**Hand-over after the visit to the regional purchasing office for care homes and public canteens**

They will tender for a self-driving delivery trolley with open shelves. It brings meals out and takes used dishes back, so staff walk less. The framework would give us about 1,000 robots a year. Price carries much of the score, so our factory cost must stay under €3,000.

What they need:

- Carry 60 kg in all, up to 15 kg on any tier. Their trays are 400 x 300 mm, with 150 mm clear height between tiers.
- Turn on the spot in a 900 mm aisle. At most 700 mm long, 500 mm wide over anything that swings out, and 1,300 mm high, so that staff see over it.
- Weigh no more than 45 kg empty, for two people to lift.
- Drive at 1 m/s and stop within 0.5 m on a level floor when fully loaded, even if the power fails.
- Climb and park on 1:12 ramps, also freshly mopped, and cross 10 mm door sills.
- Work an eight-hour shift on one charge.
- Use the docks they already own: two contacts, 171 and 193 mm above the floor, giving 29.4 V, and an infrared beacon at 257 mm.
- Find its own way among chairs and people, and never drive down a stair.
- Have an emergency stop to IEC 60204-1.
- Stand still without power, yet let one person push it away when it is flat or faulty.
- Survive spilt drinks and daily wiping.
- Be repaired on site by the homes' own technicians with hand tools. The tender asks for a wheel change without dismantling the body.

We have our own machining, welding, tube, sheet-metal and powder-coating shops. Regular suppliers cover castings, forgings, mouldings, extrusions, pressings, spinnings, rubber, circuit boards and drive components.

## Design

## What a full robot on a wet ramp asks

I allow 40 kg for the robot, which is about what its pieces add up to, and 60 kg for its load.

- A 1:12 ramp pulls back with 100 x 9.81 / 12 = 82 N. Rolling drag at 1.5% adds 15 N, together 97 N.
- Stopping from 1 m/s in 0.5 m takes 100 x 1² / (2 x 0.5) = 100 N.
- About 38 W for electrics and brakes and 15 W for rolling at 1 m/s make 53 W, before losses. For eight hours that is 424 Wh.

## Turning in 900 mm while keeping grip

| Layout | Result |
|---|---|
| Drive wheels at the rear, castors at the nose | The nose sweeps a circle of about 1,000 mm. Too wide. |
| Drive wheels in the middle on springs, four swivel castors on the chassis | Grip for a full robot on a wet ramp needs about 370 N on the tyres. The same preload would take nearly all of the empty robot's 392 N off the castors, and it would rock. |
| Drive wheels in the middle, each sharing a rocker with a front castor | Grip grows with the load. Chosen. |

Each rocker turns 86 mm ahead of mid-length. Its drive wheel is 76 mm behind the pivot and its castor's swivel 119 mm ahead, so the wheel takes 119/195 = 61% of the pivot's load. That puts about 40% of all weight on the tyres, and 38% when the castors trail behind. Before the slope shifts any weight, parking on the wet ramp needs a friction of 82 / (0.38 x 981) = 0.22, and climbing it 97 / 373 = 0.26.

A swing of 5° each way lets a drive wheel stand 12 mm above or below the castors' plane, enough for the sill. Rubber pads end the swing.

The rocker is milled from 24 mm aluminium. Its axle slot and pivot bore must be true to each other, and a casting would need the same cuts. One piece serves both sides. It runs on dry flanged bushes on a single shaft of 304 stainless steel, since mopping water can rust a blacked one. With 330 N a side on a level floor, acting 58.6 mm outside the 16 mm journal's root, bending is 19,300 / 402 = 48 MPa. Fatigue at the sharp shoulder, with shocks from sills, has to be worked out.

## Driving, and holding without current

Bought 165 mm hub motors need no gearbox, belt or separate bearings, which serves the cost aim.

| | Needed | Available |
|---|---|---|
| Steady climb | 97 N | 2 x 4 N m / 0.0825 m = 97 N rated |
| Peak | 147 N, climbing at 0.5 m/s² | 291 N |
| Parking on 1:12 | 82 N | 121 N from two 5 N m brakes |
| Speed | 116 rpm | 200 rpm |

The climb uses the whole continuous rating, and with 4.5 kg more on the robot it would take 101 N, above it. The buyer must name the longest ramp, and the motors' heating on it has to be worked out.

The brakes are spring-applied and close whenever current is lost. A button on the head releases them only while it is held. It has its own fused feed, ahead of the power switch, stop button and contactor, so a stopped or faulty robot can be pushed. The converters cut out early to leave the battery a reserve for this. With the battery removed, or cut off by its protection, the brakes would stay closed, so a small pack on the board tray backs up the feed. Its 24 V x 0.8 Ah = 19 Wh hold both brakes open, at 2 x 3 W, for about three hours.

## Four tiers under 45 kg

The base's lid is the lowest tier, and three shelves stand above it. The smallest gap from a rim to the shelf above is 170 mm. The head stands at the rear, so a 400 mm tray fits ahead of it on the top shelf.

Steel shelves of the same 1.9 mm would add about 1.9 kg each and bring the robot to about 46 kg. I use aluminium, pressed in one piece, so that spills meet no corner seam. Three thousand alike a year justify the tool.

The side frames are 31.75 x 19.05 x 1.2 mm steel tube. With 75 N at each front shelf screw, as when a tier's whole load stands at its front edge, a front leg standing on its foot alone sees 31 N m, or 31 MPa. The tight rear corner, 20 mm on its centre line, is too sharp to bend in this tube, so it is a cast elbow.

## A base without large tools

A moulded body would be smooth, but say €60,000 of tooling adds €60 to each robot in the first year. A laser-cut and bent steel shell needs no dedicated tool and follows tender changes.

The shell stands on a 3 mm chassis plate. Posts and rails inside it carry the rack, with shims to take up welding error. The lid presses a 1.5 mm foam gasket to 1 mm.

| Pieces | Material | Process |
|---|---|---|
| Chassis, lugs, plates | S235 steel | laser, weld |
| Inner frame, rack tubes | S235 steel | saw, drill, mill, bend, weld |
| Shell, deck, slot, rear panel, drive covers | DC01 steel | laser, bend |
| Castor brackets | S235 steel | laser, bend |
| Rockers | 6061-T6 aluminium | mill |
| Pivot shaft | 304 stainless steel | turn, grind |
| Axle caps | S355 steel | laser, drill |
| Shelves | 5052-H32 aluminium | press |
| Bearers, lid, inner mounts | 5052-H32 aluminium | laser, bend |
| Frame elbows | cast steel | investment casting |
| Charge strips; insulator | brass; acetal | mill |
| Head, screen bezel, dome, wheel arches | ABS | moulding |
| Windows | acrylic | laser |
| Gasket, battery pad; lidar seal | foam; EPDM | die cutting |

The mouldings need draft and a clear pull. Flanges shorter than their wall need a relief at each end.

## Seeing, docking and stopping

A lidar looks out of a slot 289 to 339 mm above the floor. The slot's back wall runs at 45°, which leaves about 270° of view. Two sensors under the nose watch for stairs and low objects. Two more look back from under the tail, since the robot backs into its docks. They see the floor from 106 mm behind the castors' outermost contact. Backing at 0.25 m/s, it rolls 50 mm if it takes 0.2 s to react, and brakes in 100 x 0.25² / (2 x 121) = 0.026 m, together 76 mm. Ahead at 1 m/s the same sum gives 0.2 + 0.41 = 0.61 m, so the nose sensors must make out an edge that far off.

The docks fix the rear panel: brass strips at 171 and 193 mm, and an infrared window centred at 257.5 mm. Their 29.4 V suits seven lithium cells, and 20 Ah at 25.9 V gives 518 Wh.

The stop button is on the head's right side, 1,082 mm above the floor, where IEC 60204-1 asks for at least 600 mm. Beside the strips its leads would stay inside the base, but it would be only 185 mm up. It stands 17 mm clear above the side frames, so a palm reaches it from the side.

## Cables, assembly and service

Motor cables leave through the hollow axles, loop in the drive box and rise through grommets near the centre line. The head's leads climb the column through 14 x 30 mm slots with their plugs on. The stop button's two leads go the same way, with bare ends for its screw terminals.

1. Weld the chassis and inner frame, and ream the pivot lugs in line.
2. Fit shaft, rockers, wheels, covers and castors.
3. Shim and lower the shell, then fit the rear panel.
4. Load the electrics through the lid's opening, and close the lid.
5. Screw the rack together on its left frame and bolt it down.
6. Fit the head, with the screen last as its hatch.

For a wheel change, four nuts free the drive tray and two screws free the axle cap. The motor's plug lies inside the base, below the board tray, and its brake's plug on the power board above, so the lid must come off too, and probably the battery. Once both plugs are drawn and the cable is let down, the wheel drops out. Both plugs must move into the drive box, sealed against mopping water. Which connector takes three phases at 18 A and ten small cores, and where it lies clear of the moving cable, has to be worked out.

## Check against the brief

| Target | Verdict |
|---|---|
| 60 kg, 15 kg a tier | To be tested; shaft and leg are calculated, the whole load path is not |
| Trays, 150 mm clear | Met: 170 mm at the tightest tier |
| 900 mm aisle | Met: about 750 mm, set by the head's rear corners |
| 700 x 500 x 1,300 mm | Met: about 627 x 437 x 1,151 mm, castors swung out |
| 45 kg | To be weighed: about 40.4 kg as drawn, and the wider base, camera and lid strips may add 4.5 kg at most |
| 1 m/s | Met by motor rating |
| Stop in 0.5 m | 0.41 m calculated on the brakes alone, on a dry floor, which leaves them 0.09 s to close; the supplier must confirm that time; to be tested |
| 1:12 ramp, wet | Brakes suffice; grip to be tested, motor heating open |
| 10 mm sill | To be tested; estimated 234 N of 272 N dry grip |
| Eight hours | Not shown: 424 of 518 Wh with a new battery, before losses in motors and converters; a shift's real draw, and what the 22 V cut-out leaves unused, have to be worked out |
| Docks | Heights and voltage met; docking to be tested |
| Finding its way, stairs | **Missed** with moved furniture; the rest, with stairs ahead and behind, to be tested |
| IEC 60204-1 stop | Height met: 1,082 mm above the floor, of at least 600 mm; the stop itself to be tested. Pressing it with 46 N lifts a side of the empty robot, so the stance must be widened |
| Parking and pushing | Parking met by calculation on a dry floor; pushing to be tested, also with the battery removed |
| Spills and wiping | To be tested |
| On-site repair | **Missed** for the wheel: it drops out from below, but its plugs are reached through the lid's opening. Other repairs to be tested |
| €3,000 | Not costed, which must be done before release; served by the untooled shell, gearless motors and common rocker |

Weak spots, all still open:

- Nothing sees table tops or seats, so they must be drawn into the map. Furniture gets moved, so a depth camera on the rack must also look ahead. Where it sees past loaded shelves, and whether the computer can take its images, has to be worked out.
- On the lid, a 300 mm wide tray rests on two screw heads, 2.2 mm high, and can rock. The lid needs strips taller than the heads to carry it.
- It must be loaded from the bottom. With only the upper three tiers full it barely stands at 10°. The stance and shelves must change as below, and the buyer be asked whether staff can keep to that order.
- Empty, about 50 N sideways at the top shelf lifts one side. The stop button is pressed sideways too, and at its height 50 x 988 / 1,082 = 46 N is enough. Against tipping, full or empty, the castors and drive wheels must stand wider, by up to (500 - 437) / 2 = 31 mm a side, and the shelves lower. Tilt and push tests must settle how far, also with a hard slap on the stop button; if that still lifts a side, the button must face upward on the head. The base gets heavier.
- Running down a ramp, brakes and rolling drag leave 121 + 15 - 82 = 54 N and would need about 0.9 m from 1 m/s. The controller therefore keeps to 0.5 m/s down ramps, which are drawn into the map: 100 x 0.5² / (2 x 54) = 0.23 m on a dry ramp, or 0.32 m if the rolling drag is left out, and a wet one has to be tested.

The model below doesn't yet have the motor plugs in the drive box, the depth camera, the strips on the lid, or the wider stance with lower shelves, and its release waits for all four.

design.py (build123d, millimetres) builds the pieces and their assembly, and ends with product, the parts list, where each made piece names the folder of its shop programs. Its other words: bodies: what moves as one, the first standing still; joins: how the copies of a body hold; joints: a tree, each at 0 in the pose drawn; holds_by: the pair that keeps a setting, or hand, or load; flexible: thin and springy; stops: copies that meet at the end of a range; rolls: how it runs on the floor; cables: drawn only; order: each copy with the way it comes from, and how far; show: about six seconds of the product at work; along: threaded on before the wire is fixed; in_place: wound, tied or threaded where it sits; carries: the load of its use; yearly: how many are made in a year; spec: the ratings, loads, sizes and flows of such a product; drives: what moves each axis; tools: tool points with their payload. Part 1 of 4:

FILE: design.py
"""Open-shelf delivery robot. The nose points to -x; -y is the robot's left."""

import math

from build123d import *


# ---------------------------------------------------------------- stock
SHIM_T, SKIN_T, SHEET_T, CLIP_T, PLATE_T, BRACKET_T, CAP_T, HEAVY_T = 0.91, 1.21, 1.52, 1.9, 3.04, 4.76, 7.94, 9.53  # sheet gauges; each bends at an inner radius of one thickness
TUBE_A, TUBE_B, TUBE_WALL, TUBE_R = 31.75, 19.05, 1.2, 1.8
CLEAR = {3: 3.4, 4: 4.5, 5: 5.5, 6: 6.6, 8: 9}  # ISO 273 medium
FLOAT = {4: 7, 5: 8, 6: 8}  # wide holes where the welded shell meets the welded chassis
CLINCH = {3: (4.2, 6.3, 1.5), 4: (5.4, 7.9, 2), 6: (8.7, 11, 4)}  # self-clinching nuts: hole, body, height
CLINCH_POST_D = 4.2  # M3 self-clinching standoff
RIVET_NUT = {4: (6, 9, 1, 12.5, 7, 4.7), 5: (7, 10, 1, 13, 5.5, 5.6)}  # hole, head, head height, length, thread, neck
RIVET_NUT_END = 1.5  # the M4 ones are closed
WASHER = {3: (3.2, 7, 0.5), 4: (4.3, 12, 1.6), 5: (5.3, 15, 2), 8: (8.4, 24, 2)}  # ISO 7089 for M3, ISO 7093 for M8; the two DIN 7349 are thick, to bridge the wide holes
SHIM_RING = (6.1, 12, 1)  # DIN 988
INSERT_D, INSERT_L, INSERT_TAPER = 4, 5, 0.03  # M3 heat-set insert and its hole's draft; drawn at the hole's size, without its knurl
LEAD_IN = 0.5  # chamfer of ends and bores that are fitted
SIDES = (-1, 1)

# ---------------------------------------------------------------- castors
CASTOR_X, CASTOR_Y, CASTOR_H = 205, 153, 112
CASTOR_D, CASTOR_W, CASTOR_TRAIL = 75, 30, 28
CASTOR_PLATE, CASTOR_BOLTS, CASTOR_T = (80, 58), (66, 44), 2.5
CASTOR_RACE, CASTOR_RACE_H, CASTOR_CORE, CASTOR_HUB, CASTOR_AXLE = 56, 12, 50, 35, 8
CASTORS = {"front left": (-1, -1, 140), "front right": (-1, 1, 60), "rear left": (1, -1, 250), "rear right": (1, 1, 320)}  # corner, and the bearing of the trailing wheel

# ---------------------------------------------------------------- base
BASE_L, BASE_W, NOSE_R = 550, 372, 20
FRONT, REAR, SIDE = -BASE_L / 2, BASE_L / 2, BASE_W / 2
FLOOR_Z = CASTOR_H + PLATE_T  # top of the chassis, bottom of the shell
DECK_Z = 372
UNDER_DECK = DECK_Z - SHEET_T
CHASSIS_INSET = 3
SLOT_Z, SLOT_H, SLOT_END, SLOT_APEX = 289, 50, -26, -165
SLOT_LAP, SLOT_LEDGE = 14, 4
LID_X, LID_W, LID_GAP, LID_R = (-229, 234), 320, 0.6, 4
LID_MIDDLE, LID_SCREW_IN, LID_SCREW_SIDE, LID_SCREW_Y = sum(LID_X) / 2, 14, 143, (-133, 0, 133)
LID_SCREWS = [(x, y) for x in (LID_X[0] + LID_SCREW_IN, LID_X[1] - LID_SCREW_IN) for y in LID_SCREW_Y] + [(LID_MIDDLE, s * LID_SCREW_SIDE) for s in SIDES]
LID_Z = UNDER_DECK + RIVET_NUT[4][2]  # it is screwed down on the nuts' heads, so that its gasket is squeezed by a third and it stands 1.4 above the deck
LID_NOTCH, LID_NOTCH_Y = (7, 28), 66  # finger notches in its rear edge
GASKET_T, GASKET_IN, GASKET_W = 1.5, 2, 7
LEDGE_Z, LEDGE_LAP, LEDGE_SIDE, LEDGE_EAR = UNDER_DECK - SHEET_T, 7, 11, 12  # a closed ring, welded tight under the deck
FLANGE, FLANGE_HOLE = 18, 11  # inward flanges of shell and rear panel
SHELL_TABS = [(-138, 36), (257, 24)]  # middle and length of the side flanges
NOSE_FLANGE_L, END_SCREW_Y = 280, (-100, 0, 100)
SHELL_SCREWS = [(FRONT + FLANGE_HOLE, y) for y in END_SCREW_Y] + [(x, s * (SIDE - FLANGE_HOLE)) for x, _ in SHELL_TABS for s in SIDES]
PANEL_SCREWS = [(REAR - FLANGE_HOLE, y) for y in END_SCREW_Y]

# inner frame
# The shell is seated on the chassis alone. The gaps over rails and nose posts are measured, and filled with shims of 0 to 2; the usual ones are drawn.
RAIL_X, RAIL_Y = (-5, 226), 166  # the rails keep 2.9 from the shell
UPRIGHT_X = (128, 205)  # they stand lengthwise under the rails' middle, so that each has 7.5 of chassis and 6 of rail beside it for its welds
RAIL_PAD = (25, 12)  # two on each rail carry the deck and take the rack's screws; they are tapped after welding, and keep 2.3 from the shell
RAIL_TOP = UNDER_DECK - SHIM_RING[2] - CAP_T
RAIL_Z = RAIL_TOP - TUBE_B / 2
UPRIGHT_L = RAIL_TOP - TUBE_B - FLOOR_Z
CROSS_X, CROSS_L, VENT_D = 199, 2 * RAIL_Y - TUBE_A, 4
NOSE_POST_X, NOSE_POST_Y, NOSE_TAB, POST_CAP_THREAD = -116, 80, 18, 5  # two posts take the nose's load down to the pivot shaft
NOSE_POSTS = [(NOSE_POST_X, s * NOSE_POST_Y) for s in SIDES]
NOSE_POST_L = SLOT_Z - SKIN_T - SHIM_T - CAP_T - FLOOR_Z
HOLDER_BASE, HOLDER_RISE, HOLDER_BORE = 16, 6, 5.2  # adhesive cable clips
SIDE_RUN_Y, SIDE_RUN_Z = NOSE_POST_Y + TUBE_B / 2 + HOLDER_RISE, 222
HARNESS_Z = RAIL_TOP - TUBE_B - HOLDER_RISE

# ---------------------------------------------------------------- drive
WHEEL_X, WHEEL_Y, WHEEL_D, WHEEL_W, RIM_D = -10, 146, 165, 44, 138
TYRE_NOTCHES, TYRE_NOTCH = 40, (7, 4, 8)  # in each shoulder: depth, width, length
AXLE_Z = WHEEL_D / 2
AXLE_D, AXLE_FLATS, AXLE_BORE = 15, 13, 8
BOX_L, BOX_W, BOX_FLOOR, BOX_SEAM = 194, 356, 42, 118
BOX_Z = BOX_FLOOR - SHEET_T
BOX_FLANGE, BOX_SCREW_X = 21, BOX_L / 2 + 12
TRAY_SCREW_Y, GUARD_SCREW_Y = 100, (132, 160)
WHEEL_WINDOW = (172, 53)
ARCH_X, ARCH_Z, ARCH_R = -7, 85, 91  # an arch shuts each wheel off from the electrics, 3 clear of the tyre however it swings
ARCH_WALL, ARCH_EDGE_R, ARCH_DRAFT, ARCH_LUG_W, ARCH_LUG_T, ARCH_SCREWS = 2, 3, 1, 16, 2.5, 196
# suspension
# On each side a carrier rocks on the pivot shaft, with the front castor at one end and the drive wheel at the other.
PIVOT_X, PIVOT_Z, ROCK = -86, 155, 5  # the drive wheel may stand 12 above or below the castors' plane
CARRIER_Y, CARRIER_W, CARRIER_DEPTH, CARRIER_FRONT, CARRIER_R = 103.5, 24, 28, -241, (3, 9)  # R: outer and inner corners
CARRIER_HOLE, CARRIER_HOLE_Z, TAIL_DEPTH, HEEL_LEAN = 30, 130, 12, 30
HEEL_X, TAIL_X, PAD_D, PAD_T = -156, 35, 16, 3  # heel and tail land on rubber pads at the ends of the swing
CAP_L, CAP_PITCH, CAP_GAP, CAP_THREAD = 50, 30, 0.5, 19
BUSH_BORE, BUSH_D, BUSH_L, BUSH_FLANGE, BUSH_WALL = 16, 18, 12, 24, 1  # flanged composite bush, dry, in a bore of H7
SHAFT_D, SHAFT_PLAY, SHAFT_END_PLAY, SHAFT_THREAD, SHAFT_MOUTH = 22, 0.03, 0.2, 20, 8.8  # ground to f7
SHAFT_SHOULDER, SHAFT_END = (CARRIER_Y + e * (CARRIER_W / 2 + BUSH_WALL + SHAFT_END_PLAY / 2) for e in SIDES)
PIVOT_LUG_Y = NOSE_POST_Y + TUBE_B / 2 - HEAVY_T / 2  # welded to the chassis and to the back of a nose post; both are then reamed in line
PIVOT_LUG_RIM, PIVOT_LUG_R, PIVOT_LUG_NOTCH = 17, 8, 4  # the notch clears the post's own weld
BRACKET_Y, BRACKET_SCREWS, BRACKET_HOLES = CARRIER_Y + CARRIER_W / 2, 52, (24, 30)  # the front castor's bracket; holes in its leg and its foot
LEG_SLOT, CASTOR_NOTCH, CHASSIS_PLAY = CAP_L + 16, CASTOR_PLATE[0] + 14, 2.5  # the chassis is open round carrier and bracket; the fan's air comes in there
KEY_SLOT = (56, 12)  # in the drive tray, under the axle cap's screws
GROMMET_X, GROMMET_Y, GROMMET_HOLE, PLUG_HOLE, KEYHOLE_L, MOTOR_CABLE = 43, 9, 12, 22, 19, 6
# inside the hub motor, along its axle from the middle of the tyre outward
HUB_BEARING, HUB_BEARING_Z = (32, 9), (-20, 6)  # 6002
HUB_STATOR_D, HUB_YOKE_D, HUB_STACK, HUB_SLOTS, HUB_POLES = 112, 82, 24, 27, 30
HUB_MAGNET_D, HUB_IRON_D, HUB_COVER_Z, HUB_SCREW_PCD = 118, 124, -19, 130
BRAKE_D, BRAKE_Z, BRAKE_GAP = (42, 69), (1, 12.5, 16.3, 18), 0.2  # faces of magnet, armature and disc, as released
AXLE_END = CARRIER_Y - CARRIER_W / 2 - 1 - WHEEL_Y
AXLE_SHOULDER = CARRIER_Y + CARRIER_W / 2 - WHEEL_Y

# ---------------------------------------------------------------- in the base
BATTERY, BATTERY_X, BATTERY_PLAY = (100, 130, 120), -20, 0.5
BATTERY_PAD_T, BATTERY_PAD_FITTED = 6, 4  # the strap squeezes the foam by a third
BATTERY_Z = FLOOR_Z + SHEET_T + BATTERY_PAD_FITTED
BATTERY_PLUG, BATTERY_DATA = (37, -45), (37, 45)
BATTERY_PAD, BATTERY_PAD_R = (BATTERY[0] - 10, BATTERY[1] - 10), 8
STRAP_W, STRAP_L, STRAP_SCREWS, BATTERY_LIP = 50, 164, (30, 152), 22
DRIVER, DRIVER_X, DRIVER_SCREWS = (97, 150, 31), 143, (64, 140)
DRIVER_PORT_Z, DRIVER_POWER_Y, DRIVER_CAN_Y, DRIVER_MOTOR_Y, DRIVER_SOCKET = 25, (-14, -4), -34, 52, 6
MOTOR_PLUG, MOTOR_PLUG_IN = (30, 18, 9), 5  # behind it the cable sweeps inboard and down in two free bends, so that it can be drawn
COMPUTER, COMPUTER_X = (100, 110, 38), -201
COMPUTER_SCREWS, COMPUTER_THREAD = (75, 75), 7  # VESA 75, M4
COMPUTER_PORT_X, COMPUTER_PORTS = 42, {"floor left": -45, "motion": -27, "head": -9, "lidar": 9, "power": 27, "floor right": 45}
FAN_AT, FAN_S, FAN_T, FAN_PITCH = (138, 116), 50, 15, 40
VENT_W, VENT_PITCH = 4, 8
TRAY_X, TRAY_SIZE, TRAY_POST_L = 122, (120, 290), 60
TRAY_POSTS = [(x, s * 84) for x in (116, 174) for s in SIDES]
TRAY_Z = FLOOR_Z + TRAY_POST_L
BOARD_T, BOARD_POST_L, BOARD_HOLE_IN = 1.6, 10, 5
BOARD_Z = TRAY_Z + BOARD_POST_L
POWER_BOARD, POWER_Y = (112, 96), 95
POWER_PLUGS = {"battery": (-34, -40), "contactor": (-22, -40), "precharge": (-12, -40), "motion": (6, -40), "reserve": (17, -40), "stop": (28, -40), "strips": (41, -22), "socket": (41, -4), "button": (41, 14), "computer": (-34, 40), "head": (-14, 40), "brake right": (1, 41), "brake left": (13, 41), "fan": (24, 40), "release": (36, 41)}
MOTION_BOARD, MOTION_Y = (90, 64), -108
MOTION_PLUGS = {"power": (-22, 25), "driver": (2, 25), "stop": (22, 25), "computer": (-34, 6), "battery": (-34, -10), "dock": (-10, -25), "sonar left": (8, -25), "sonar right": (26, -25), "tail left": (36, -8), "tail right": (36, 8)}
FUSES, FUSES_X, FUSES_SCREWS = (44, 66, 24), 88, 76
FUSE_POSTS = {"plus": (-12, -22), "minus": (-12, 22), "drives": (12, -24), "return": (12, -8), "logic": (12, 16)}
CONTACTOR, CONTACTOR_AT, CONTACTOR_SCREWS = (36, 38, 42), (154, -16), 52
CONTACTOR_POSTS = {"in": (-7, -10), "out": (-7, 10), "coil": (11, 0)}
TAP_FUSE, TAP_FUSE_AT, TAP_FUSE_SCREWS, TAP_FUSE_POSTS = (36, 14, 14), (149, 32), 48, {"in": (12, 0), "out": (-12, 0)}  # guards the thin precharge lead
RESERVE, RESERVE_AT, RESERVE_PLUG_X = (106, 22, 46), (122, -62), 17  # releases the brakes when the battery is out; stuck on the board tray
# lidar
LIDAR_X, LIDAR_D, LIDAR_BASE_D, LIDAR_TOP = -215, 70, 82, 334
LIDAR_Z, LIDAR_SCREWS = 262, 40
LIDAR_SEAL = (LIDAR_BASE_D - 0.6, LIDAR_BASE_D + 16, 1.5)  # a rubber lip under the slot's floor: bore, outside, thickness
STAND_L, STAND_Y, STAND_PITCH, STAND_FOOT_Y = 72, (52, 75, 97), 50, 88  # y of each stand's top flange, wall and foot
LIDAR_PLATE_W, LIDAR_PLATE_SCREWS, DRIVER_HOLE = 136, (STAND_PITCH, 124), 9  # the plate hangs under the stands, and is undone through the chassis
# two sensors under the nose watch the floor ahead for steps down and for what lies below the lidar's plane, and two under the tail watch it behind
SENSOR, SENSOR_Y, SENSOR_LEAN, SENSOR_FLANGE, SENSOR_SCREWS, SENSOR_SOCKET = (30, 18, 18), 64, 20, (20, 40, 2.5), 30, (10, 9)
SENSORS = [(x, s * SENSOR_Y) for x in (LIDAR_X, -LIDAR_X) for s in SIDES]

# ---------------------------------------------------------------- rear panel; places are (y, z)
PANEL_W, PANEL_T, PANEL_RETURN, PANEL_TOP_TAB = BASE_W - 2 * SKIN_T - 0.4, SHEET_T, 14, (20, 150)
WINDOW_Z, WINDOW, WINDOW_LAP, WINDOW_T = 257.5, (66, 43), 5, 2
RECEIVER, RECEIVER_PITCH = (100, 26), 90
STRIP_Z, STRIP_PITCH, STRIP_L, STRIP_W, STRIP_PROUD = 182, 22, 86, 14, 4
STRIP_T, STRIP_EDGE_R, STRIP_SCREWS, STRIP_THREAD = 9, 4, 60, 7
COLLAR_WALL, COLLAR_PROUD = 1.8, 0.5
INSULATOR, INSULATOR_R, INSULATOR_STUDS = (93, 72, 6.5), 6, 58
SPACER_D, SPACER_L, SPACER_HOLE = 5, 3, 5.1  # the terminals are clamped to the strips through brass
SONAR_Y, SONAR_Z, SONAR_D = 16, 132, 16
SOCKET_AT, SOCKET_HOLE = (80, 190), 12.2
BUTTON_AT, BUTTON_HOLE = (121, 190), 22.2

# ---------------------------------------------------------------- rack
FRAME_Y, FRAME_TOP = SIDE - TUBE_B / 2, 1050
LEG_FOOT_X, LEG_LEAN, LEG_R1, LEG_TURN1, LEG_FLAT, LEG_R2 = -239, 16, 1000, 18, 50, 165
LEG_TURN2 = 90 - LEG_LEAN - LEG_TURN1
SHOE_L = 46  # the leg's slanted end is a sawn piece of the same tube, welded on and ground flush
ELBOW_R, ELBOW_SPIGOT, ELBOW_PLAY = 36, 4, 0.15
ELBOW_X, ELBOW_Z = REAR - ELBOW_R, FRAME_TOP - ELBOW_R
POST_X = REAR - TUBE_A / 2
FRAME_BOLT_X, KEY_HOLE, FRAME_HOLE = (-149, 16, 202), 11, 7  # ISO 273 coarse: the shelves set the frames' distance
COLUMN_W = 38.1
COLUMN_X = REAR - TUBE_B / 2
CROSSBAR_TOP = 999
CROSSBAR_Z = CROSSBAR_TOP - TUBE_A / 2
FIX_Y = SIDE - TUBE_B - RIVET_NUT[5][2]  # face of the frames' rivet nuts
CROSSBAR_L = 2 * (FIX_Y - PLATE_T)
END_PLATE_L, END_SCREW_PITCH = 58, 45
COLUMN_L = CROSSBAR_TOP - TUBE_A - DECK_Z - PLATE_T
FOOT_L, FOOT_W, FOOT_SCREW_X, FOOT_SCREW_Y = 25, 72, (257, 266), 29
FOOT_SCREWS = [(x, s * FOOT_SCREW_Y) for x in FOOT_SCREW_X for s in SIDES]
DUCT_SLOT, DUCT_R, DUCT_Y, DUCT_HOLE = (14, 30), 5, 9, 25  # the head's three leads pass the column with their plugs on (RJ45, Micro-Fit, SL)
SHELF_X, SHELF_W = (-268, 255), 2 * (FIX_Y - PLATE_T)
SHELF_RIM, SHELF_TOPS = 15, (594, 803, 988)
SHELF_FRONT_R = 30
SHELF_REAR_R, SHELF_BEND_R = 10, 3.8
LUG_W, LUG_DOWN, REAR_LUG_X = 12, 15, 249.5  # a bearer doubles each side rim; its two lugs are screwed to the frame, a driver's radius under the shelf
LUG_SLOT = 5  # the front lug follows the bent leg by half of this each way

# ---------------------------------------------------------------- head; its origin lies under the dome
HEAD_X, HEAD_Z = 250, CROSSBAR_TOP + PLATE_T
HEAD_W, HEAD_H, HEAD_FRONT, HEAD_REAR, FACE_LEAN, SCREEN_LEAN = 208, 112, -83, 104, 18, 30
HEAD_R, HEAD_EDGE_R, HEAD_WALL = 8, 2.5, 2.5
HEAD_DRAFT = 0.6
FACE, FACE_T, FACE_V, FACE_WALL = (194, 94), 1.5, 61, 3.5
BEZEL_T, GLASS, GLASS_R, GLASS_T, GLASS_V = 4, (195, 115), 6, 1.1, -1
LCD, BEZEL_BOSSES, BOSS_D, BOSS_H = (165, 100, 5), (187, 76), 7.5, 6  # 7 inch module
HEAD_SPLIT = HEAD_REAR - BEZEL_T / math.cos(math.radians(SCREEN_LEAN))
HEAD_SLOPE = math.tan(math.radians(2 * HEAD_DRAFT))
BEZEL_H = (HEAD_H + HEAD_SPLIT * HEAD_SLOPE) / (math.cos(math.radians(SCREEN_LEAN)) + math.sin(math.radians(SCREEN_LEAN)) * HEAD_SLOPE)
TOP_FITTING_Y, CAMERA_D, CALL_HOLE = 68, 14, 16.5
HEAD_SCREWS, SCREEN_SCREWS = ([(x, s * TOP_FITTING_Y) for s in SIDES] for x in (-2, 62))  # driven from above through the holes of camera and button, and from below
STOP_AT = (-28, 80)  # x and z on the head's right side, where the button stands clear above the frames
STOP_HOLE, STOP_NOTCH = 22.3, (3.2, 24.1)  # IEC 60947-5-1, with the notch against turning
HEAD_PLATE_X, HEAD_PLATE_W = (-35, 76), 156
HEAD_BRACKET_FRONT, HEAD_BRACKET_RISE, HEAD_BRACKET_W = 30, 106, 197
BOARD_PLATE_X = (-66, 6)
HEAD_BOARD, HEAD_BOARD_X, HEAD_POST_L = (66, 116), -29, 8
HEAD_PLUGS = {**{plug: (26, y) for plug, y in (("data", -40), ("screen", -24), ("button", -8), ("camera", 8), ("speaker", 24), ("power", 40))}, "antenna": (10, 30)}  # along the edge next to the screen
SPEAKER_X, SPEAKER_D, SPEAKER_OPEN, GRILLE_D, GRILLE_R = 54, 40, 34, 5, 10
DOME_D, DOME_H, DOME_NECK_D, DOME_NECK_H = 60, 36, 58, 10
DOME_WALL, DOME_SPIGOT, DOME_SCREW_Y, DOME_WIRE_X = 2, 4, 19, -18
DOME_TAPER = 1

UP = (Align.CENTER, Align.CENTER, Align.MIN)
DOWN = (Align.CENTER, Align.CENTER, Align.MAX)


# ================================================================ geometry helpers
def sin(a):
    return math.sin(math.radians(a))


def cos(a):
    return math.cos(math.radians(a))


def tan(a):
    return math.tan(math.radians(a))


def grid(pitch_x, pitch_y, x=0, y=0):
    """The four corners of a hole pattern."""
    return [(x + i * pitch_x / 2, y + j * pitch_y / 2) for i in SIDES for j in SIDES]


def board_holes(size, x=0, y=0):
    return grid(size[0] - 2 * BOARD_HOLE_IN, size[1] - 2 * BOARD_HOLE_IN, x, y)


def corners(points, radii):
    """For each inner point of a polyline: where its rounding starts, its middle and its end."""
    out = []
    for a, p, b, r in zip(points, points[1:], points[2:], radii):
        u, v = (a - p).normalized(), (b - p).normalized()
        half = math.acos(max(-1, min(1, u.dot(v)))) / 2
        out.append((p + u * (r / math.tan(half)), p + (u + v).normalized() * (r / math.sin(half) - r), p + v * (r / math.tan(half))))
    return out


def folded(points, t, radius=None):
    """Section of a bent sheet. points: the sharp corners of one face, with the metal on their left."""
    near = [Vector(*p) for p in points]
    ways = [(b - a).normalized() for a, b in zip(near, near[1:])]
    left = [Vector(-w.Y, w.X) for w in ways]
    far = [p + (m + n) * (t / (1 + m.dot(n))) for p, m, n in zip(near, left[:1] + left, left + left[-1:])]
    outside = [u.cross(v).Z > 0 for u, v in zip(ways, ways[1:])]
    edges = [Edge.make_line(near[0], far[0]), Edge.make_line(near[-1], far[-1])]
    for line, is_near in ((near, True), (far, False)):
        last = line[0]
        for start, middle, end in corners(line, [(radius or t) + t * (o == is_near) for o in outside]):
            edges += [Edge.make_line(last, start), Edge.make_three_point_arc(start, middle, end)]
            last = end
        edges.append(Edge.make_line(last, line[-1]))
    face = Face(Wire.combine(edges)[0])
    return face if face.normal_at().Z > 0 else -face


def hat(span, height, length, t):
    """Section of a bridge with two outward feet: span outside its legs, height under its top."""
    inner = span / 2 - t
    return folded([(-length / 2, 0), (-inner, 0), (-inner, height), (inner, height), (inner, 0), (length / 2, 0)], t)


def add_flange(corner, along, toward, width, leg, t):
    """Folds a flange off a wall's edge, with a relief at each end. corner: middle of the outer sharp edge; along: up the wall; toward: the flange's way."""
    plane = Plane(corner, x_dir=toward, z_dir=Vector(toward).cross(Vector(along)))
    root = 3 * t
    relief = Face(Wire.make_polygon([(-1, -1), (t + 0.01, -1), (t + 0.01, root), (-1, root)]))
    extrude(plane * relief, width / 2 + 1.2 * t, both=True, mode=Mode.SUBTRACT)
    extrude(plane * folded([(0, root), (0, 0), (leg, 0)], t), width / 2, both=True)


def drill(places, d, plane=Plane.XY, depth=None):
    """Holes square to a plane: right through, or so deep each way."""
    with Locations(*[plane.location * Location(p) for p in places]):
        Cylinder(d / 2, 2 * (depth or 2000), mode=Mode.SUBTRACT)


def tube_section(w, h):
    with BuildSketch() as section:
        RectangleRounded(w, h, TUBE_R)
        RectangleRounded(w - 2 * TUBE_WALL, h - 2 * TUBE_WALL, TUBE_R - TUBE_WALL, mode=Mode.SUBTRACT)
    return section.sketch.face()


def plan(inset):
    """Outline of the base, so far inside its skin."""
    with BuildSketch() as outline:
        Rectangle(BASE_L - 2 * inset, BASE_W - 2 * inset)
        fillet(outline.vertices().group_by(Axis.X)[0], NOSE_R - inset)
    return outline.sketch.face()


def turned(points):
    """Half section (radius, z) of a round piece."""
    return Plane.XZ * Face(Wire.make_polygon(points))


def ring(inner, outer, z0, z1):
    return turned([(inner / 2, z0), (outer / 2, z0), (outer / 2, z1), (inner / 2, z1)])


def rocked(x, z, angle=0):
    """A point of the frame as a carrier sees it from its pivot, when it has raised its wheel by so many degrees."""
    u, v = x - PIVOT_X, z - PIVOT_Z
    return (u * cos(angle) + v * sin(angle), v * cos(angle) - u * sin(angle))


def leg_line():
    """The front leg's centre line: (x, z, lean from upright) at the shoe, at the ends of its two bends, and at the elbow."""
    mid = LEG_LEAN + LEG_TURN1
    rise = LEG_R1 * (sin(mid) - sin(LEG_LEAN)) + LEG_FLAT * cos(mid) + LEG_R2 * (1 - sin(mid))
    z = FRAME_TOP - TUBE_A / 2 - DECK_Z - rise
    line = [(LEG_FOOT_X + SHOE_L * sin(LEG_LEAN), SHOE_L * cos(LEG_LEAN), LEG_LEAN), (LEG_FOOT_X + z * tan(LEG_LEAN), z, LEG_LEAN)]
    for dx, dz, lean in ((LEG_R1 * (cos(LEG_LEAN) - cos(mid)), LEG_R1 * (sin(mid) - sin(LEG_LEAN)), mid), (LEG_FLAT * sin(mid), LEG_FLAT * cos(mid), mid), (LEG_R2 * cos(mid), LEG_R2 * (1 - sin(mid)), 90)):
        line.append((line[-1][0] + dx, line[-1][1] + dz, lean))
    return line + [(ELBOW_X, line[-1][1], 90)]


def leg_x(z):
    """Where the front leg's centre line passes a height above the deck."""
    line = leg_line()
    for (x0, z0, a0), (_, z1, _), r in zip(line, line[1:], (0, LEG_R1, 0, LEG_R2)):
        if z <= z1:
            return x0 + (r * (cos(a0) - math.sqrt(1 - (sin(a0) + (z - z0) / r) ** 2)) if r else (z - z0) * tan(a0))


LUG_Z = [top - SHELF_RIM - LUG_DOWN for top in SHELF_TOPS]
LEG_FIX = [(round(leg_x(z - DECK_Z)), z) for z in LUG_Z]
POST_FIX = [(REAR_LUG_X, z) for z in LUG_Z]
END_FIX = [(COLUMN_X, CROSSBAR_Z + e * END_SCREW_PITCH / 2) for e in SIDES]
CASTOR_FIX = [p for i, j, _ in CASTORS.values() for p in grid(*CASTOR_BOLTS, i * CASTOR_X, j * CASTOR_Y)]
FRONT_CASTOR_FIX, REAR_CASTOR_FIX = CASTOR_FIX[:8], CASTOR_FIX[8:]
BRACKET_FIX = [(-CASTOR_X + e * BRACKET_SCREWS / 2, PIVOT_Z) for e in SIDES]
FRAME_FIX = [(x, s * FRAME_Y) for s in SIDES for x in FRAME_BOLT_X]
NOSE_FIX, RAIL_FIX = ([p for p in FRAME_FIX if (p[0] > RAIL_X[0]) == on_rail] for on_rail in (False, True))
TRAY_FIX = grid(2 * BOX_SCREW_X, 2 * TRAY_SCREW_Y, WHEEL_X)
GUARD_FIX = [(WHEEL_X + e * BOX_SCREW_X, s * y) for s in SIDES for e in SIDES for y in GUARD_SCREW_Y]
BOX_FIX = TRAY_FIX + GUARD_FIX
STRAP_FIX, DRIVER_FIX, FAN_FIX = grid(*STRAP_SCREWS, BATTERY_X), grid(*DRIVER_SCREWS, DRIVER_X), grid(FAN_PITCH, FAN_PITCH, *FAN_AT)
STAND_FIX, PLATE_FIX, COMPUTER_FIX = grid(STAND_PITCH, 2 * STAND_FOOT_Y, LIDAR_X), grid(*LIDAR_PLATE_SCREWS, LIDAR_X), grid(*COMPUTER_SCREWS, COMPUTER_X)
ARCH_FIX = [(ARCH_X + e * ARCH_SCREWS / 2, s * WHEEL_Y) for s in SIDES for e in SIDES]
SENSOR_FIX = [(x, y + e * SENSOR_SCREWS / 2) for x, y in SENSORS for e in SIDES]
CHASSIS_STUDS = {6: REAR_CASTOR_FIX, 5: BOX_FIX, 4: STRAP_FIX + DRIVER_FIX + STAND_FIX + ARCH_FIX + SENSOR_FIX + FAN_FIX}  # self-clinching, each with a lock nut
TRAY_NUTS = [(FUSES_X, s * FUSES_SCREWS / 2) for s in SIDES] + [(CONTACTOR_AT[0], CONTACTOR_AT[1] + s * CONTACTOR_SCREWS / 2) for s in SIDES] + [(TAP_FUSE_AT[0] + e * TAP_FUSE_SCREWS / 2, TAP_FUSE_AT[1]) for e in SIDES]
BOARD_POSTS = board_holes(POWER_BOARD, TRAY_X, POWER_Y) + board_holes(MOTION_BOARD, TRAY_X, MOTION_Y)
GRILLE = [(SPEAKER_X, 0)] + [(SPEAKER_X + GRILLE_R * cos(a), GRILLE_R * sin(a)) for a in range(0, 360, 60)]
DUCT_AT = (COLUMN_X - HEAD_X, 0)

# faces of the head, in its own coordinates
HEAD_TOP = Plane((0, 0, HEAD_H), x_dir=(1, 0, HEAD_SLOPE), z_dir=(-HEAD_SLOPE, 0, 1))
HEAD_FACE = Plane((HEAD_FRONT + FACE_V * sin(FACE_LEAN), 0, FACE_V * cos(FACE_LEAN)), x_dir=(0, -1, 0), z_dir=(-cos(FACE_LEAN), 0, sin(FACE_LEAN)))
HEAD_BACK = Plane((HEAD_SPLIT - BEZEL_H / 2 * sin(SCREEN_LEAN), 0, BEZEL_H / 2 * cos(SCREEN_LEAN)), x_dir=(0, 1, 0), z_dir=(cos(SCREEN_LEAN), 0, sin(SCREEN_LEAN)))
HEAD_SIDE = Plane((STOP_AT[0], HEAD_W / 2 + (STOP_AT[0] - HEAD_SPLIT) * tan(HEAD_DRAFT), STOP_AT[1]), x_dir=(-cos(HEAD_DRAFT), -sin(HEAD_DRAFT), 0), z_dir=(-sin(HEAD_DRAFT), cos(HEAD_DRAFT), 0))
HEAD_PULL = Vector(cos(HEAD_DRAFT), 0, sin(HEAD_DRAFT))
HOUSING_HOLES = [  # plane, places, diameter
    (HEAD_TOP, [(0, s * DOME_SCREW_Y) for s in SIDES], CLEAR[3]),
    (HEAD_TOP, [(DOME_WIRE_X, 0)], 5),
    (HEAD_TOP, [(0, -TOP_FITTING_Y)], CALL_HOLE),
    (HEAD_TOP, [(0, TOP_FITTING_Y)], CAMERA_D + 0.5),
    (HEAD_SIDE, [(0, 0)], STOP_HOLE),
    (-Plane.XY, HEAD_SCREWS + SCREEN_SCREWS, CLEAR[4]),
    (-Plane.XY, [DUCT_AT], DUCT_HOLE),
    (-Plane.XY, GRILLE, GRILLE_D),
    (-Plane.XY, [(round(HEAD_H * HEAD_SLOPE), s * DOME_SCREW_Y) for s in SIDES], 9),  # a driver's way to the dome's screws
]


# ================================================================ chassis and inner frame
def make_chassis():
    with BuildPart() as plate:
        with BuildSketch() as outline:
            add(plan(CHASSIS_INSET))
            fillet(outline.vertices().group_by(Axis.X)[-1], 3)
            for s in SIDES:
                with Locations((ARCH_X, s * WHEEL_Y)):
                    RectangleRounded(*WHEEL_WINDOW, 6, mode=Mode.SUBTRACT)
                with Locations((WHEEL_X, s * (CARRIER_Y + CARRIER_W / 2))):  # open to the window, so that the carrier can be slid onto its journal
                    RectangleRounded(LEG_SLOT, 2 * (CARRIER_W + CHASSIS_PLAY), 2, mode=Mode.SUBTRACT)
                with Locations((-CASTOR_X, s * SIDE)):
                    RectangleRounded(CASTOR_NOTCH, 2 * (SIDE - BRACKET_Y + CHASSIS_PLAY), 6, mode=Mode.SUBTRACT)
            for x, (long, wide, _), rim in ((BATTERY_X, BATTERY, 15), (DRIVER_X, DRIVER, 15), (COMPUTER_X, COMPUTER, 20)):  # lightening, closed by what stands on it
                with Locations((x, 0)):
                    RectangleRounded(long - 2 * rim, wide - 2 * rim, 15, mode=Mode.SUBTRACT)
            for s in SIDES:  # keyholes: the motor's plug passes the wide end, its grommet snaps into the narrow one
                with Locations((GROMMET_X, s * (GROMMET_Y + KEYHOLE_L / 2))):
                    Rectangle(GROMMET_HOLE - 1, KEYHOLE_L, mode=Mode.SUBTRACT)
                with Locations((GROMMET_X, s * (GROMMET_Y + KEYHOLE_L))):
                    Circle(PLUG_HOLE / 2, mode=Mode.SUBTRACT)
            with Locations(FAN_AT):  # the fan blows out here
                with GridLocations(0, VENT_PITCH, 1, 4):
                    SlotOverall(36, VENT_W, mode=Mode.SUBTRACT)
        extrude(amount=PLATE_T)
        drill([(GROMMET_X, s * GROMMET_Y) for s in SIDES], GROMMET_HOLE)
        drill(SHELL_SCREWS + PANEL_SCREWS, FLOAT[4])
        drill(TRAY_POSTS + COMPUTER_FIX, CLEAR[4])
        drill(PLATE_FIX, DRIVER_HOLE)
        drill(SENSORS, SENSOR_SOCKET[0] + 0.5)
        for thread, places in CHASSIS_STUDS.items():
            drill(places, thread)
    return plate.part


def make_upright():
    with BuildPart() as tube:
        extrude(tube_section(TUBE_A, TUBE_B), UPRIGHT_L)
        drill([(0, UPRIGHT_L / 2)], VENT_D, Plane.YZ.offset(-TUBE_A / 2), 3)  # vent
    return tube.part


def make_nose_post():
    with BuildPart() as tube:
        extrude(tube_section(TUBE_A, TUBE_B), NOSE_POST_L)
    return tube.part


def make_post_cap():
    with BuildPart() as cap:
        with BuildSketch():
            RectangleRounded(TUBE_A, TUBE_B, TUBE_R)
        extrude(amount=CAP_T)
        drill([(0, 0)], POST_CAP_THREAD)
    return cap.part


def make_post_shim():
    with BuildPart() as shim:
        with BuildSketch():
            RectangleRounded(TUBE_A, TUBE_B, TUBE_R)
        extrude(amount=SHIM_T)
        drill([(0, 0)], CLEAR[POST_CAP_THREAD])
    return shim.part


def make_pivot_lug():
    """Lies flat, with its bore at the origin."""
    front, foot = rocked(NOSE_POST_X + TUBE_A / 2, FLOOR_Z)
    with BuildPart() as lug:
        with BuildSketch() as outline:
            Polygon((front, PIVOT_LUG_RIM), (front, foot + PIVOT_LUG_NOTCH), (front + PIVOT_LUG_NOTCH, foot), (PIVOT_LUG_RIM, foot), (PIVOT_LUG_RIM, PIVOT_LUG_RIM), align=None)
            fillet(outline.vertices().group_by(Axis.X)[-1].sort_by(Axis.Y)[-1], PIVOT_LUG_R)
        extrude(amount=HEAVY_T)
        drill([(0, 0)], SHAFT_D)
        drill([(0, HEAVY_T / 2)], CLEAR[5], Plane.XZ.offset(-PIVOT_LUG_RIM), PIVOT_LUG_RIM)  # a screw draws the shaft up, the way that the load pushes it
    return lug.part


def make_top_rail(side):
    with BuildPart() as tube:
        extrude(Plane.YZ.offset(RAIL_X[0]) * tube_section(TUBE_A, TUBE_B), RAIL_X[1] - RAIL_X[0])
        drill([(x, side * (FRAME_Y - RAIL_Y)) for x in FRAME_BOLT_X[1:]], FRAME_HOLE, Plane.XY.offset(TUBE_B / 2), 3)
    return tube.part


def make_top_rail_left():
    return make_top_rail(-1)


def make_top_rail_right():
    return make_top_rail(1)


def make_rail_pad():
    with BuildPart() as pad:
        with BuildSketch():
            RectangleRounded(*RAIL_PAD, TUBE_R)
        extrude(amount=CAP_T)
        drill([(0, 0)], 6)
    return pad.part


def make_cross_tube():
    with BuildPart() as tube:
        extrude(Plane.XZ * tube_section(TUBE_A, TUBE_B), CROSS_L / 2, both=True)
        drill([(0, 0)], VENT_D, Plane.XY.offset(-TUBE_B / 2), 3)  # vent
    return tube.part


# ================================================================ drive box and suspension
def make_drive_tray():
    """Only a cover: it comes off with four nuts, and a wheel then drops out under its cap."""
    high, half = CASTOR_H - BOX_Z - SHEET_T, BOX_L / 2
    with BuildPart() as tray:
        extrude(Plane.XZ * folded([(-half - BOX_FLANGE, high), (-half, high), (-half, 0), (half, 0), (half, high), (half + BOX_FLANGE, high)], SHEET_T), BOX_SEAM, both=True)
        with BuildSketch():  # a key reaches the cap's screws, also while the wheel hangs
            with GridLocations(0, 2 * CARRIER_Y, 1, 2):
                SlotOverall(*KEY_SLOT)
        extrude(amount=SHEET_T, mode=Mode.SUBTRACT)
        drill(grid(2 * BOX_SCREW_X, 2 * TRAY_SCREW_Y), CLEAR[5])
    return tray.part


def make_wheel_guard():
    high, half, inner = CASTOR_H - BOX_Z, BOX_L / 2, BOX_SEAM + 0.4
    middle, wide = sum(GUARD_SCREW_Y) / 2, 46
    with BuildPart() as guard:
        extrude(folded([(half, inner), (half, BOX_W / 2), (-half, BOX_W / 2), (-half, inner)], SHEET_T), high)
        for e in SIDES:
            add_flange((e * (half - SHEET_T), middle, high), (0, 0, -1), (e, 0, 0), wide, BOX_FLANGE + SHEET_T, SHEET_T)
        drill([(e * BOX_SCREW_X, y) for e in SIDES for y in GUARD_SCREW_Y], CLEAR[5])
    return guard.part


def arch_form(wall):
    """The room that the wheel swings in, so far outside it."""
    with BuildPart() as form:
        with BuildSketch(Plane.YZ):
            Trapezoid(WHEEL_WINDOW[1] + 2 * wall, ARCH_R, 90 - ARCH_DRAFT, align=(Align.CENTER, Align.MIN))
        extrude(amount=WHEEL_D, both=True)
        with Locations(Location((0, 0, ARCH_Z - FLOOR_Z), (90, 0, 0))):
            Cylinder(ARCH_R + wall, WHEEL_D, rotation=(0, 0, -90), mode=Mode.INTERSECT)
        fillet([e for e in form.edges() if e.center().Z > 1], ARCH_EDGE_R + wall)
    return form.part


def make_wheel_arch():
    with BuildPart() as cover:
        with BuildSketch():
            SlotCenterToCenter(ARCH_SCREWS, ARCH_LUG_W)
        extrude(amount=ARCH_LUG_T)
        add(arch_form(ARCH_WALL))
        add(arch_form(0), mode=Mode.SUBTRACT)
        drill([(e * ARCH_SCREWS / 2, 0) for e in SIDES], CLEAR[4])
    return cover.part


def make_pivot_shaft():
    r, journal = (SHAFT_D - SHAFT_PLAY) / 2, (BUSH_BORE - SHAFT_PLAY) / 2
    half = [(r, SHAFT_SHOULDER - LEAD_IN), (r - LEAD_IN, SHAFT_SHOULDER), (journal, SHAFT_SHOULDER), (journal, SHAFT_END - LEAD_IN), (journal - LEAD_IN, SHAFT_END), (0, SHAFT_END)]
    with BuildPart() as shaft:
        revolve(turned([(x, -z) for x, z in half[::-1]] + half), Axis.Z)
        with Locations(-Plane.XY.offset(-SHAFT_END), Plane.XY.offset(SHAFT_END)):
            CounterSinkHole(4, SHAFT_MOUTH / 2, SHAFT_THREAD, 90)
        drill([(0, s * PIVOT_LUG_Y) for s in SIDES], 5, Plane.XZ)
    return shaft.part


AXLE_SEAT = AXLE_Z + AXLE_FLATS / 2
CAP_SEAT = AXLE_SEAT - AXLE_FLATS + CAP_GAP  # the cap bears on the axle's flat, clear of the carrier, whose solid leg above the slot bears the clamping
AXLE_SLOT = AXLE_D + 0.05  # keeps the axle square within 0.1 degrees
CAP_SCREW_X = [WHEEL_X + e * CAP_PITCH / 2 for e in SIDES]


def carrier_plan():
    """Arm, heel, leg and tail, seen from the side with the pivot at the origin."""
    top, pad, reach = CARRIER_DEPTH / 2, FLOOR_Z + PAD_T, PAD_D / 2 + 3
    front, wheel = CARRIER_FRONT - PIVOT_X, WHEEL_X - PIVOT_X
    heel = [rocked(HEEL_X + e * reach, pad, ROCK) for e in SIDES]
    roots = [(u + e * (-top - v) * tan(HEEL_LEAN), -top) for e, (u, v) in zip(SIDES, heel)]
    foot = [rocked(WHEEL_X + e * CAP_L / 2, CAP_SEAT) for e in SIDES]
    tail = rocked(TAIL_X + reach, pad, -ROCK)
    inner = [*roots, (foot[0][0], -top), (foot[1][0], tail[1] - (tail[0] - foot[1][0]) * tan(ROCK))]
    with BuildSketch() as outline:
        Polygon((front, top), (front, -top), inner[0], *heel, inner[1], inner[2], *foot, inner[3], tail, (tail[0], tail[1] + TAIL_DEPTH), (wheel, top), align=None)
        for radius, is_inner in zip(CARRIER_R, (False, True)):
            sharp = [v for v in outline.vertices() if any(math.dist((v.X, v.Y), p) < 0.01 for p in inner) == is_inner]
            fillet(sharp, radius)
    return outline.sketch.face()


def make_wheel_carrier():
    """Lies flat; the same piece serves both sides."""
    with BuildPart() as carrier:
        extrude(carrier_plan(), CARRIER_W / 2, both=True)
        with Locations(rocked(WHEEL_X, AXLE_SEAT)):
            Box(AXLE_SLOT, AXLE_FLATS, CARRIER_W, align=(Align.CENTER, Align.MAX, Align.CENTER), mode=Mode.SUBTRACT)
        with Locations(-Plane.XY.offset(-CARRIER_W / 2), Plane.XY.offset(CARRIER_W / 2)):
            CounterSinkHole(BUSH_D / 2, BUSH_D / 2 + BUSH_WALL, CARRIER_W, 90)
        drill([rocked(WHEEL_X, CARRIER_HOLE_Z)], CARRIER_HOLE)
        drill([rocked(*p) for p in BRACKET_FIX], 8)
        drill([(x - PIVOT_X, 0) for x in CAP_SCREW_X], 6, Plane.XZ.offset(PIVOT_Z - CAP_SEAT), CAP_THREAD)
    return carrier.part


def make_axle_cap():
    with BuildPart() as cap:
        with BuildSketch():
            RectangleRounded(CAP_L, CARRIER_W, 3)
        extrude(amount=HEAVY_T)
        drill([(e * CAP_PITCH / 2, 0) for e in SIDES], CLEAR[6])
    return cap.part


def make_castor_bracket():
    """Its origin is the top of the castor's plate; its leg lies on the carrier, toward -y."""
    leg, high = BRACKET_Y - CASTOR_Y, PIVOT_Z - CASTOR_H
    with BuildPart() as bracket:
        extrude(Plane.YZ * folded([(leg, high + CARRIER_DEPTH / 2), (leg, 0), (CASTOR_PLATE[1] / 2, 0)], BRACKET_T), CASTOR_PLATE[0] / 2, both=True)
        fillet(bracket.edges().filter_by(Axis.Y).group_by(Axis.Z)[-1] + bracket.edges().filter_by(Axis.Z).group_by(Axis.Y)[-1], 6)
        drill(grid(*CASTOR_BOLTS), 6)
        drill([(e * BRACKET_SCREWS / 2, high) for e in SIDES], CLEAR[8], Plane.XZ)
        drill([(0, high - 8)], BRACKET_HOLES[0], Plane.XZ)
        drill([(0, 0)], BRACKET_HOLES[1])
    return bracket.part


# ================================================================ shell
def skin(end):
    """The base's wall in plan, round the nose and back to x = end."""
    return folded([(end, SIDE), (FRONT, SIDE), (FRONT, -SIDE), (end, -SIDE)], SKIN_T, NOSE_R - SKIN_T)


def make_nose_band():
    """Over the lidar slot: a piece of its own, butt-welded to the shell and ground flush"""
    with BuildPart() as band:
        extrude(skin(SLOT_END), UNDER_DECK - SLOT_Z - SLOT_H)
    return band.part


def make_shell():
    with BuildPart() as shell:
        extrude(skin(REAR), UNDER_DECK - FLOOR_Z)
        with Locations((SLOT_END, 0, SLOT_Z - FLOOR_Z)):
            Box(BASE_L, 2 * BASE_W, DECK_Z - SLOT_Z, align=(Align.MAX, Align.CENTER, Align.MIN), mode=Mode.SUBTRACT)
        add_flange((FRONT, 0, 0), (0, 0, 1), (1, 0, 0), NOSE_FLANGE_L, FLANGE, SKIN_T)
        for x, length in SHELL_TABS:
            for s in SIDES:
                add_flange((x, s * SIDE, 0), (0, 0, 1), (0, -s, 0), length, FLANGE, SKIN_T)
        drill(SHELL_SCREWS, CLINCH[4][0], depth=3)
    return shell.part


def slot_line(back=0):
    """The slot's back wall in plan, at 45 degrees to the sides, so far behind its face."""
    inner, shift = SIDE - SKIN_T, back * math.sqrt(2)
    flat = inner - (SLOT_END + shift - SLOT_APEX - back)
    return [(SLOT_END + shift, -inner), (SLOT_APEX + back, -flat), (SLOT_APEX + back, flat), (SLOT_END + shift, inner)]


def slot_plate():
    with BuildSketch() as outline:
        add(plan(SKIN_T))
        Polygon((REAR, SIDE), *slot_line(SLOT_LEDGE)[::-1], (REAR, -SIDE), align=None, mode=Mode.SUBTRACT)
    return outline.sketch.faces().sort_by(SortBy.AREA)[-1]


def make_slot_floor():
    with BuildPart() as plate:
        extrude(slot_plate(), SKIN_T, dir=(0, 0, 1))
        with BuildSketch():  # tabs behind the wall, on the nose posts
            for s, (x, y) in zip(SIDES, NOSE_POSTS):
                SlotCenterPoint((x - NOSE_TAB / 2, y + s * NOSE_TAB / 2), (x, y), NOSE_TAB)
        extrude(amount=SKIN_T)
        drill(NOSE_POSTS, FLOAT[POST_CAP_THREAD])
        drill([(LIDAR_X, 0)], LIDAR_BASE_D + 3)
    return plate.part


def make_slot_ceiling():
    with BuildPart() as plate:
        extrude(slot_plate(), SKIN_T, dir=(0, 0, 1))
    return plate.part


def make_slot_wall():
    line = slot_line()[::-1]
    with BuildPart() as wall:
        extrude(folded([(SLOT_END + SLOT_LAP, line[0][1]), *line, (SLOT_END + SLOT_LAP, line[-1][1])], SKIN_T), SLOT_H)
    return wall.part


def make_lidar_seal():
    with BuildPart() as seal:
        revolve(ring(*LIDAR_SEAL[:2], 0, LIDAR_SEAL[2]), Axis.Z)
    return seal.part


def make_deck():
    with BuildPart() as deck:
        with BuildSketch():
            add(plan(0))
            with Locations((LID_MIDDLE, 0)):
                RectangleRounded(LID_X[1] - LID_X[0], LID_W, LID_R, mode=Mode.SUBTRACT)
            with Locations((COLUMN_X, 0)):
                RectangleRounded(*DUCT_SLOT, DUCT_R, mode=Mode.SUBTRACT)
        extrude(amount=SHEET_T)
        drill(NOSE_FIX, CLINCH[6][0])
        drill(RAIL_FIX, FLOAT[6])
        drill(FOOT_SCREWS, CLEAR[3])
    return deck.part


def make_lid_ledge():
    long = LID_X[1] - LID_X[0]
    with BuildPart() as ledge:
        with BuildSketch():
            with Locations((LID_MIDDLE, 0)):
                RectangleRounded(long + 2 * LEDGE_LAP, LID_W + 2 * LEDGE_LAP, LID_R)
                RectangleRounded(long - 2 * (LID_SCREW_IN + LEDGE_EAR), LID_W - 2 * LEDGE_SIDE, LEDGE_EAR, mode=Mode.SUBTRACT)
            with Locations(*LID_SCREWS[-2:]):
                Circle(LEDGE_EAR)
        extrude(amount=SHEET_T)
        drill(LID_SCREWS, RIVET_NUT[4][0])
    return ledge.part


def lid_line(inset):
    """Corners of the lid's outline with its finger notches, so far inside the deck's opening."""
    front, rear, side = LID_X[0] + inset, LID_X[1] - inset, LID_W / 2 - inset
    floor, half = rear - LID_NOTCH[0], LID_NOTCH[1] / 2 + inset
    right = [(rear, LID_NOTCH_Y - half), (floor, LID_NOTCH_Y - half), (floor, LID_NOTCH_Y + half), (rear, LID_NOTCH_Y + half), (rear, side), (front, side)]
    return right + [(x, -y) for x, y in right[::-1]]

def lid_plan(inset):
    with BuildSketch() as outline:
        Polygon(*lid_line(inset), align=None)
        fillet(outline.vertices(), LID_R - LID_GAP)
    return outline.sketch.face()


def make_lid_gasket():
    """Drawn as it is cut, before the lid squeezes it."""
    with BuildPart() as gasket:
        with BuildSketch():
            add(lid_plan(GASKET_IN))
            add(lid_plan(GASKET_IN + GASKET_W), mode=Mode.SUBTRACT)
        extrude(amount=GASKET_T)
    return gasket.part


def make_lid():
    with BuildPart() as lid:
        extrude(lid_plan(LID_GAP), CLIP_T)
        drill(LID_SCREWS, CLEAR[4])
    return lid.part


# ================================================================ rear panel: x across, y up from the floor, z out of its face
STRIPS = [(0, STRIP_Z + e * STRIP_PITCH / 2) for e in SIDES]
INSULATOR_FIX = [(0, STRIP_Z + e * INSULATOR_STUDS / 2) for e in SIDES]
RECEIVER_FIX = [(s * RECEIVER_PITCH / 2, WINDOW_Z) for s in SIDES]
SONARS = [(s * SONAR_Y, SONAR_Z) for s in SIDES]


def make_rear_panel():
    high, middle = UNDER_DECK - FLOOR_Z, (UNDER_DECK + FLOOR_Z) / 2
    with BuildPart() as panel:
        with BuildSketch():
            with Locations((0, middle)):
                Rectangle(PANEL_W, high)
            with Locations((0, WINDOW_Z)):
                RectangleRounded(*WINDOW, 1, mode=Mode.SUBTRACT)
            with Locations(*STRIPS):
                SlotOverall(STRIP_L + 2 * COLLAR_WALL + 0.5, STRIP_W + 2 * COLLAR_WALL + 0.5, mode=Mode.SUBTRACT)
        extrude(amount=-PANEL_T)
        with BuildSketch(Plane((*SOCKET_AT, 0), (1, 0, 0), (0, 0, 1))):  # flats keep the socket from turning
            Circle(SOCKET_HOLE / 2)
            Rectangle(SOCKET_HOLE + 1, JACK_FLATS + 0.2, mode=Mode.INTERSECT)
        extrude(amount=-PANEL_T, mode=Mode.SUBTRACT)
        add_flange((0, FLOOR_Z, 0), (0, 1, 0), (0, 0, -1), NOSE_FLANGE_L, FLANGE, PANEL_T)
        for s in SIDES:
            add_flange((s * sum(PANEL_TOP_TAB) / 2, UNDER_DECK, 0), (0, -1, 0), (0, 0, -1), PANEL_TOP_TAB[1] - PANEL_TOP_TAB[0], FOOT_L, PANEL_T)
            add_flange((s * PANEL_W / 2, middle, 0), (-s, 0, 0), (0, 0, -1), high - 16, PANEL_RETURN, PANEL_T)
        for places, d in ((SONARS, SONAR_D + 0.3), ([BUTTON_AT], BUTTON_HOLE), (INSULATOR_FIX, 4), (RECEIVER_FIX, CLINCH_POST_D)):
            drill(places, d, depth=2)
        drill([(y, x - REAR) for x, y in PANEL_SCREWS], CLINCH[4][0], Plane.XZ.offset(-FLOOR_Z), 2)
        drill([(y, x - REAR) for x, y in FOOT_SCREWS], CLINCH[3][0], Plane.XZ.offset(-UNDER_DECK), 2)
    return panel.part


def make_charge_strip():
    with BuildPart() as strip:
        with BuildSketch():
            SlotOverall(STRIP_L, STRIP_W)
        extrude(amount=STRIP_T)
        fillet(strip.edges().group_by(Axis.Z)[-1], STRIP_EDGE_R)
        drill([(s * STRIP_SCREWS / 2, 0) for s in SIDES], 3, depth=STRIP_THREAD)
    return strip.part


POCKET_Z = INSULATOR[2] + PANEL_T + STRIP_PROUD - STRIP_T
COLLAR_TOP = INSULATOR[2] + PANEL_T + COLLAR_PROUD
POCKET_PLAY = 0.2


def make_strip_insulator():
    with BuildPart() as block:
        with BuildSketch():
            RectangleRounded(*INSULATOR[:2], INSULATOR_R)
        extrude(amount=INSULATOR[2])
        with BuildSketch(Plane.XY.offset(INSULATOR[2])):
            with GridLocations(0, STRIP_PITCH, 1, 2):
                SlotOverall(STRIP_L + 2 * COLLAR_WALL, STRIP_W + 2 * COLLAR_WALL)
        extrude(amount=COLLAR_TOP - INSULATOR[2])
        with BuildSketch(Plane.XY.offset(POCKET_Z)):
            with GridLocations(0, STRIP_PITCH, 1, 2):
                SlotOverall(STRIP_L + POCKET_PLAY, STRIP_W + POCKET_PLAY)
        extrude(amount=STRIP_T, mode=Mode.SUBTRACT)
        drill(grid(STRIP_SCREWS, STRIP_PITCH), SPACER_HOLE)
        drill([(0, e * INSULATOR_STUDS / 2) for e in SIDES], CLEAR[4])
    return block.part


def make_dock_window():
    with BuildPart() as window:
        with BuildSketch():
            RectangleRounded(WINDOW[0] + 2 * WINDOW_LAP, WINDOW[1] + 2 * WINDOW_LAP, 3)
        extrude(amount=WINDOW_T)
    return window.part


# ================================================================ mounts in the base
def make_battery_tray():
    half = BATTERY[0] / 2 + BATTERY_PLAY + SHEET_T
    with BuildPart() as tray:
        extrude(Plane.XZ * folded([(-half, BATTERY_LIP), (-half, 0), (half, 0), (half, BATTERY_LIP)], SHEET_T), BATTERY[1] / 2 - 4, both=True)
        with BuildSketch():
            RectangleRounded(STRAP_W, STRAP_L, 3)
        extrude(amount=SHEET_T)
        drill(grid(*STRAP_SCREWS), CLEAR[4])
    return tray.part


def make_battery_pad():
    with BuildPart() as pad:
        with BuildSketch():
            RectangleRounded(*BATTERY_PAD, BATTERY_PAD_R)
        extrude(amount=BATTERY_PAD_T)
    return pad.part


def make_battery_strap():
    with BuildPart() as strap:
        extrude(Plane.YZ * hat(BATTERY[1] + 2 * (BATTERY_PLAY + SHEET_T), BATTERY_PAD_FITTED + BATTERY[2], STRAP_L, SHEET_T), STRAP_W / 2, both=True)
        drill(grid(*STRAP_SCREWS), CLEAR[4])
    return strap.part


def make_lidar_stand():
    (inner, wall, foot), high = STAND_Y, LIDAR_Z + CLIP_T - FLOOR_Z
    with BuildPart() as stand:
        extrude(Plane.YZ * folded([(foot, CLIP_T), (wall, CLIP_T), (wall, high), (inner, high)], CLIP_T), STAND_L / 2, both=True)
        drill([(e * STAND_PITCH / 2, STAND_FOOT_Y) for e in SIDES], CLEAR[4])
        drill([(e * STAND_PITCH / 2, LIDAR_PLATE_SCREWS[1] / 2) for e in SIDES], CLINCH[4][0])
        drill([(0, 40), (0, 100)], 40, Plane.XZ)  # air passes to the computer
    return stand.part


def make_lidar_plate():
    with BuildPart() as plate:
        with BuildSketch():
            RectangleRounded(STAND_L, LIDAR_PLATE_W, 5)
        extrude(amount=CLIP_T)
        drill(grid(*LIDAR_PLATE_SCREWS), CLEAR[4])
        drill(grid(LIDAR_SCREWS, LIDAR_SCREWS), CLEAR[3])
    return plate.part


def make_board_tray():
    with BuildPart() as tray:
        with BuildSketch():
            with Locations((TRAY_X, 0)):
                RectangleRounded(*TRAY_SIZE, 6)
        extrude(amount=CLIP_T)
        drill(TRAY_POSTS, CLEAR[4])
        drill(BOARD_POSTS, CLINCH_POST_D)
        drill(TRAY_NUTS, CLINCH[4][0])
    return tray.part


BOARD_R, BOARD_HOLE = 3, 3.2


def bare_board(size):
    with BuildPart() as board:
        with BuildSketch():
            RectangleRounded(*size, BOARD_R)
        extrude(amount=BOARD_T)
        drill(board_holes(size), BOARD_HOLE)
    return board.part


def make_power_board():
    return bare_board(POWER_BOARD)


def make_motion_board():
    return bare_board(MOTION_BOARD)
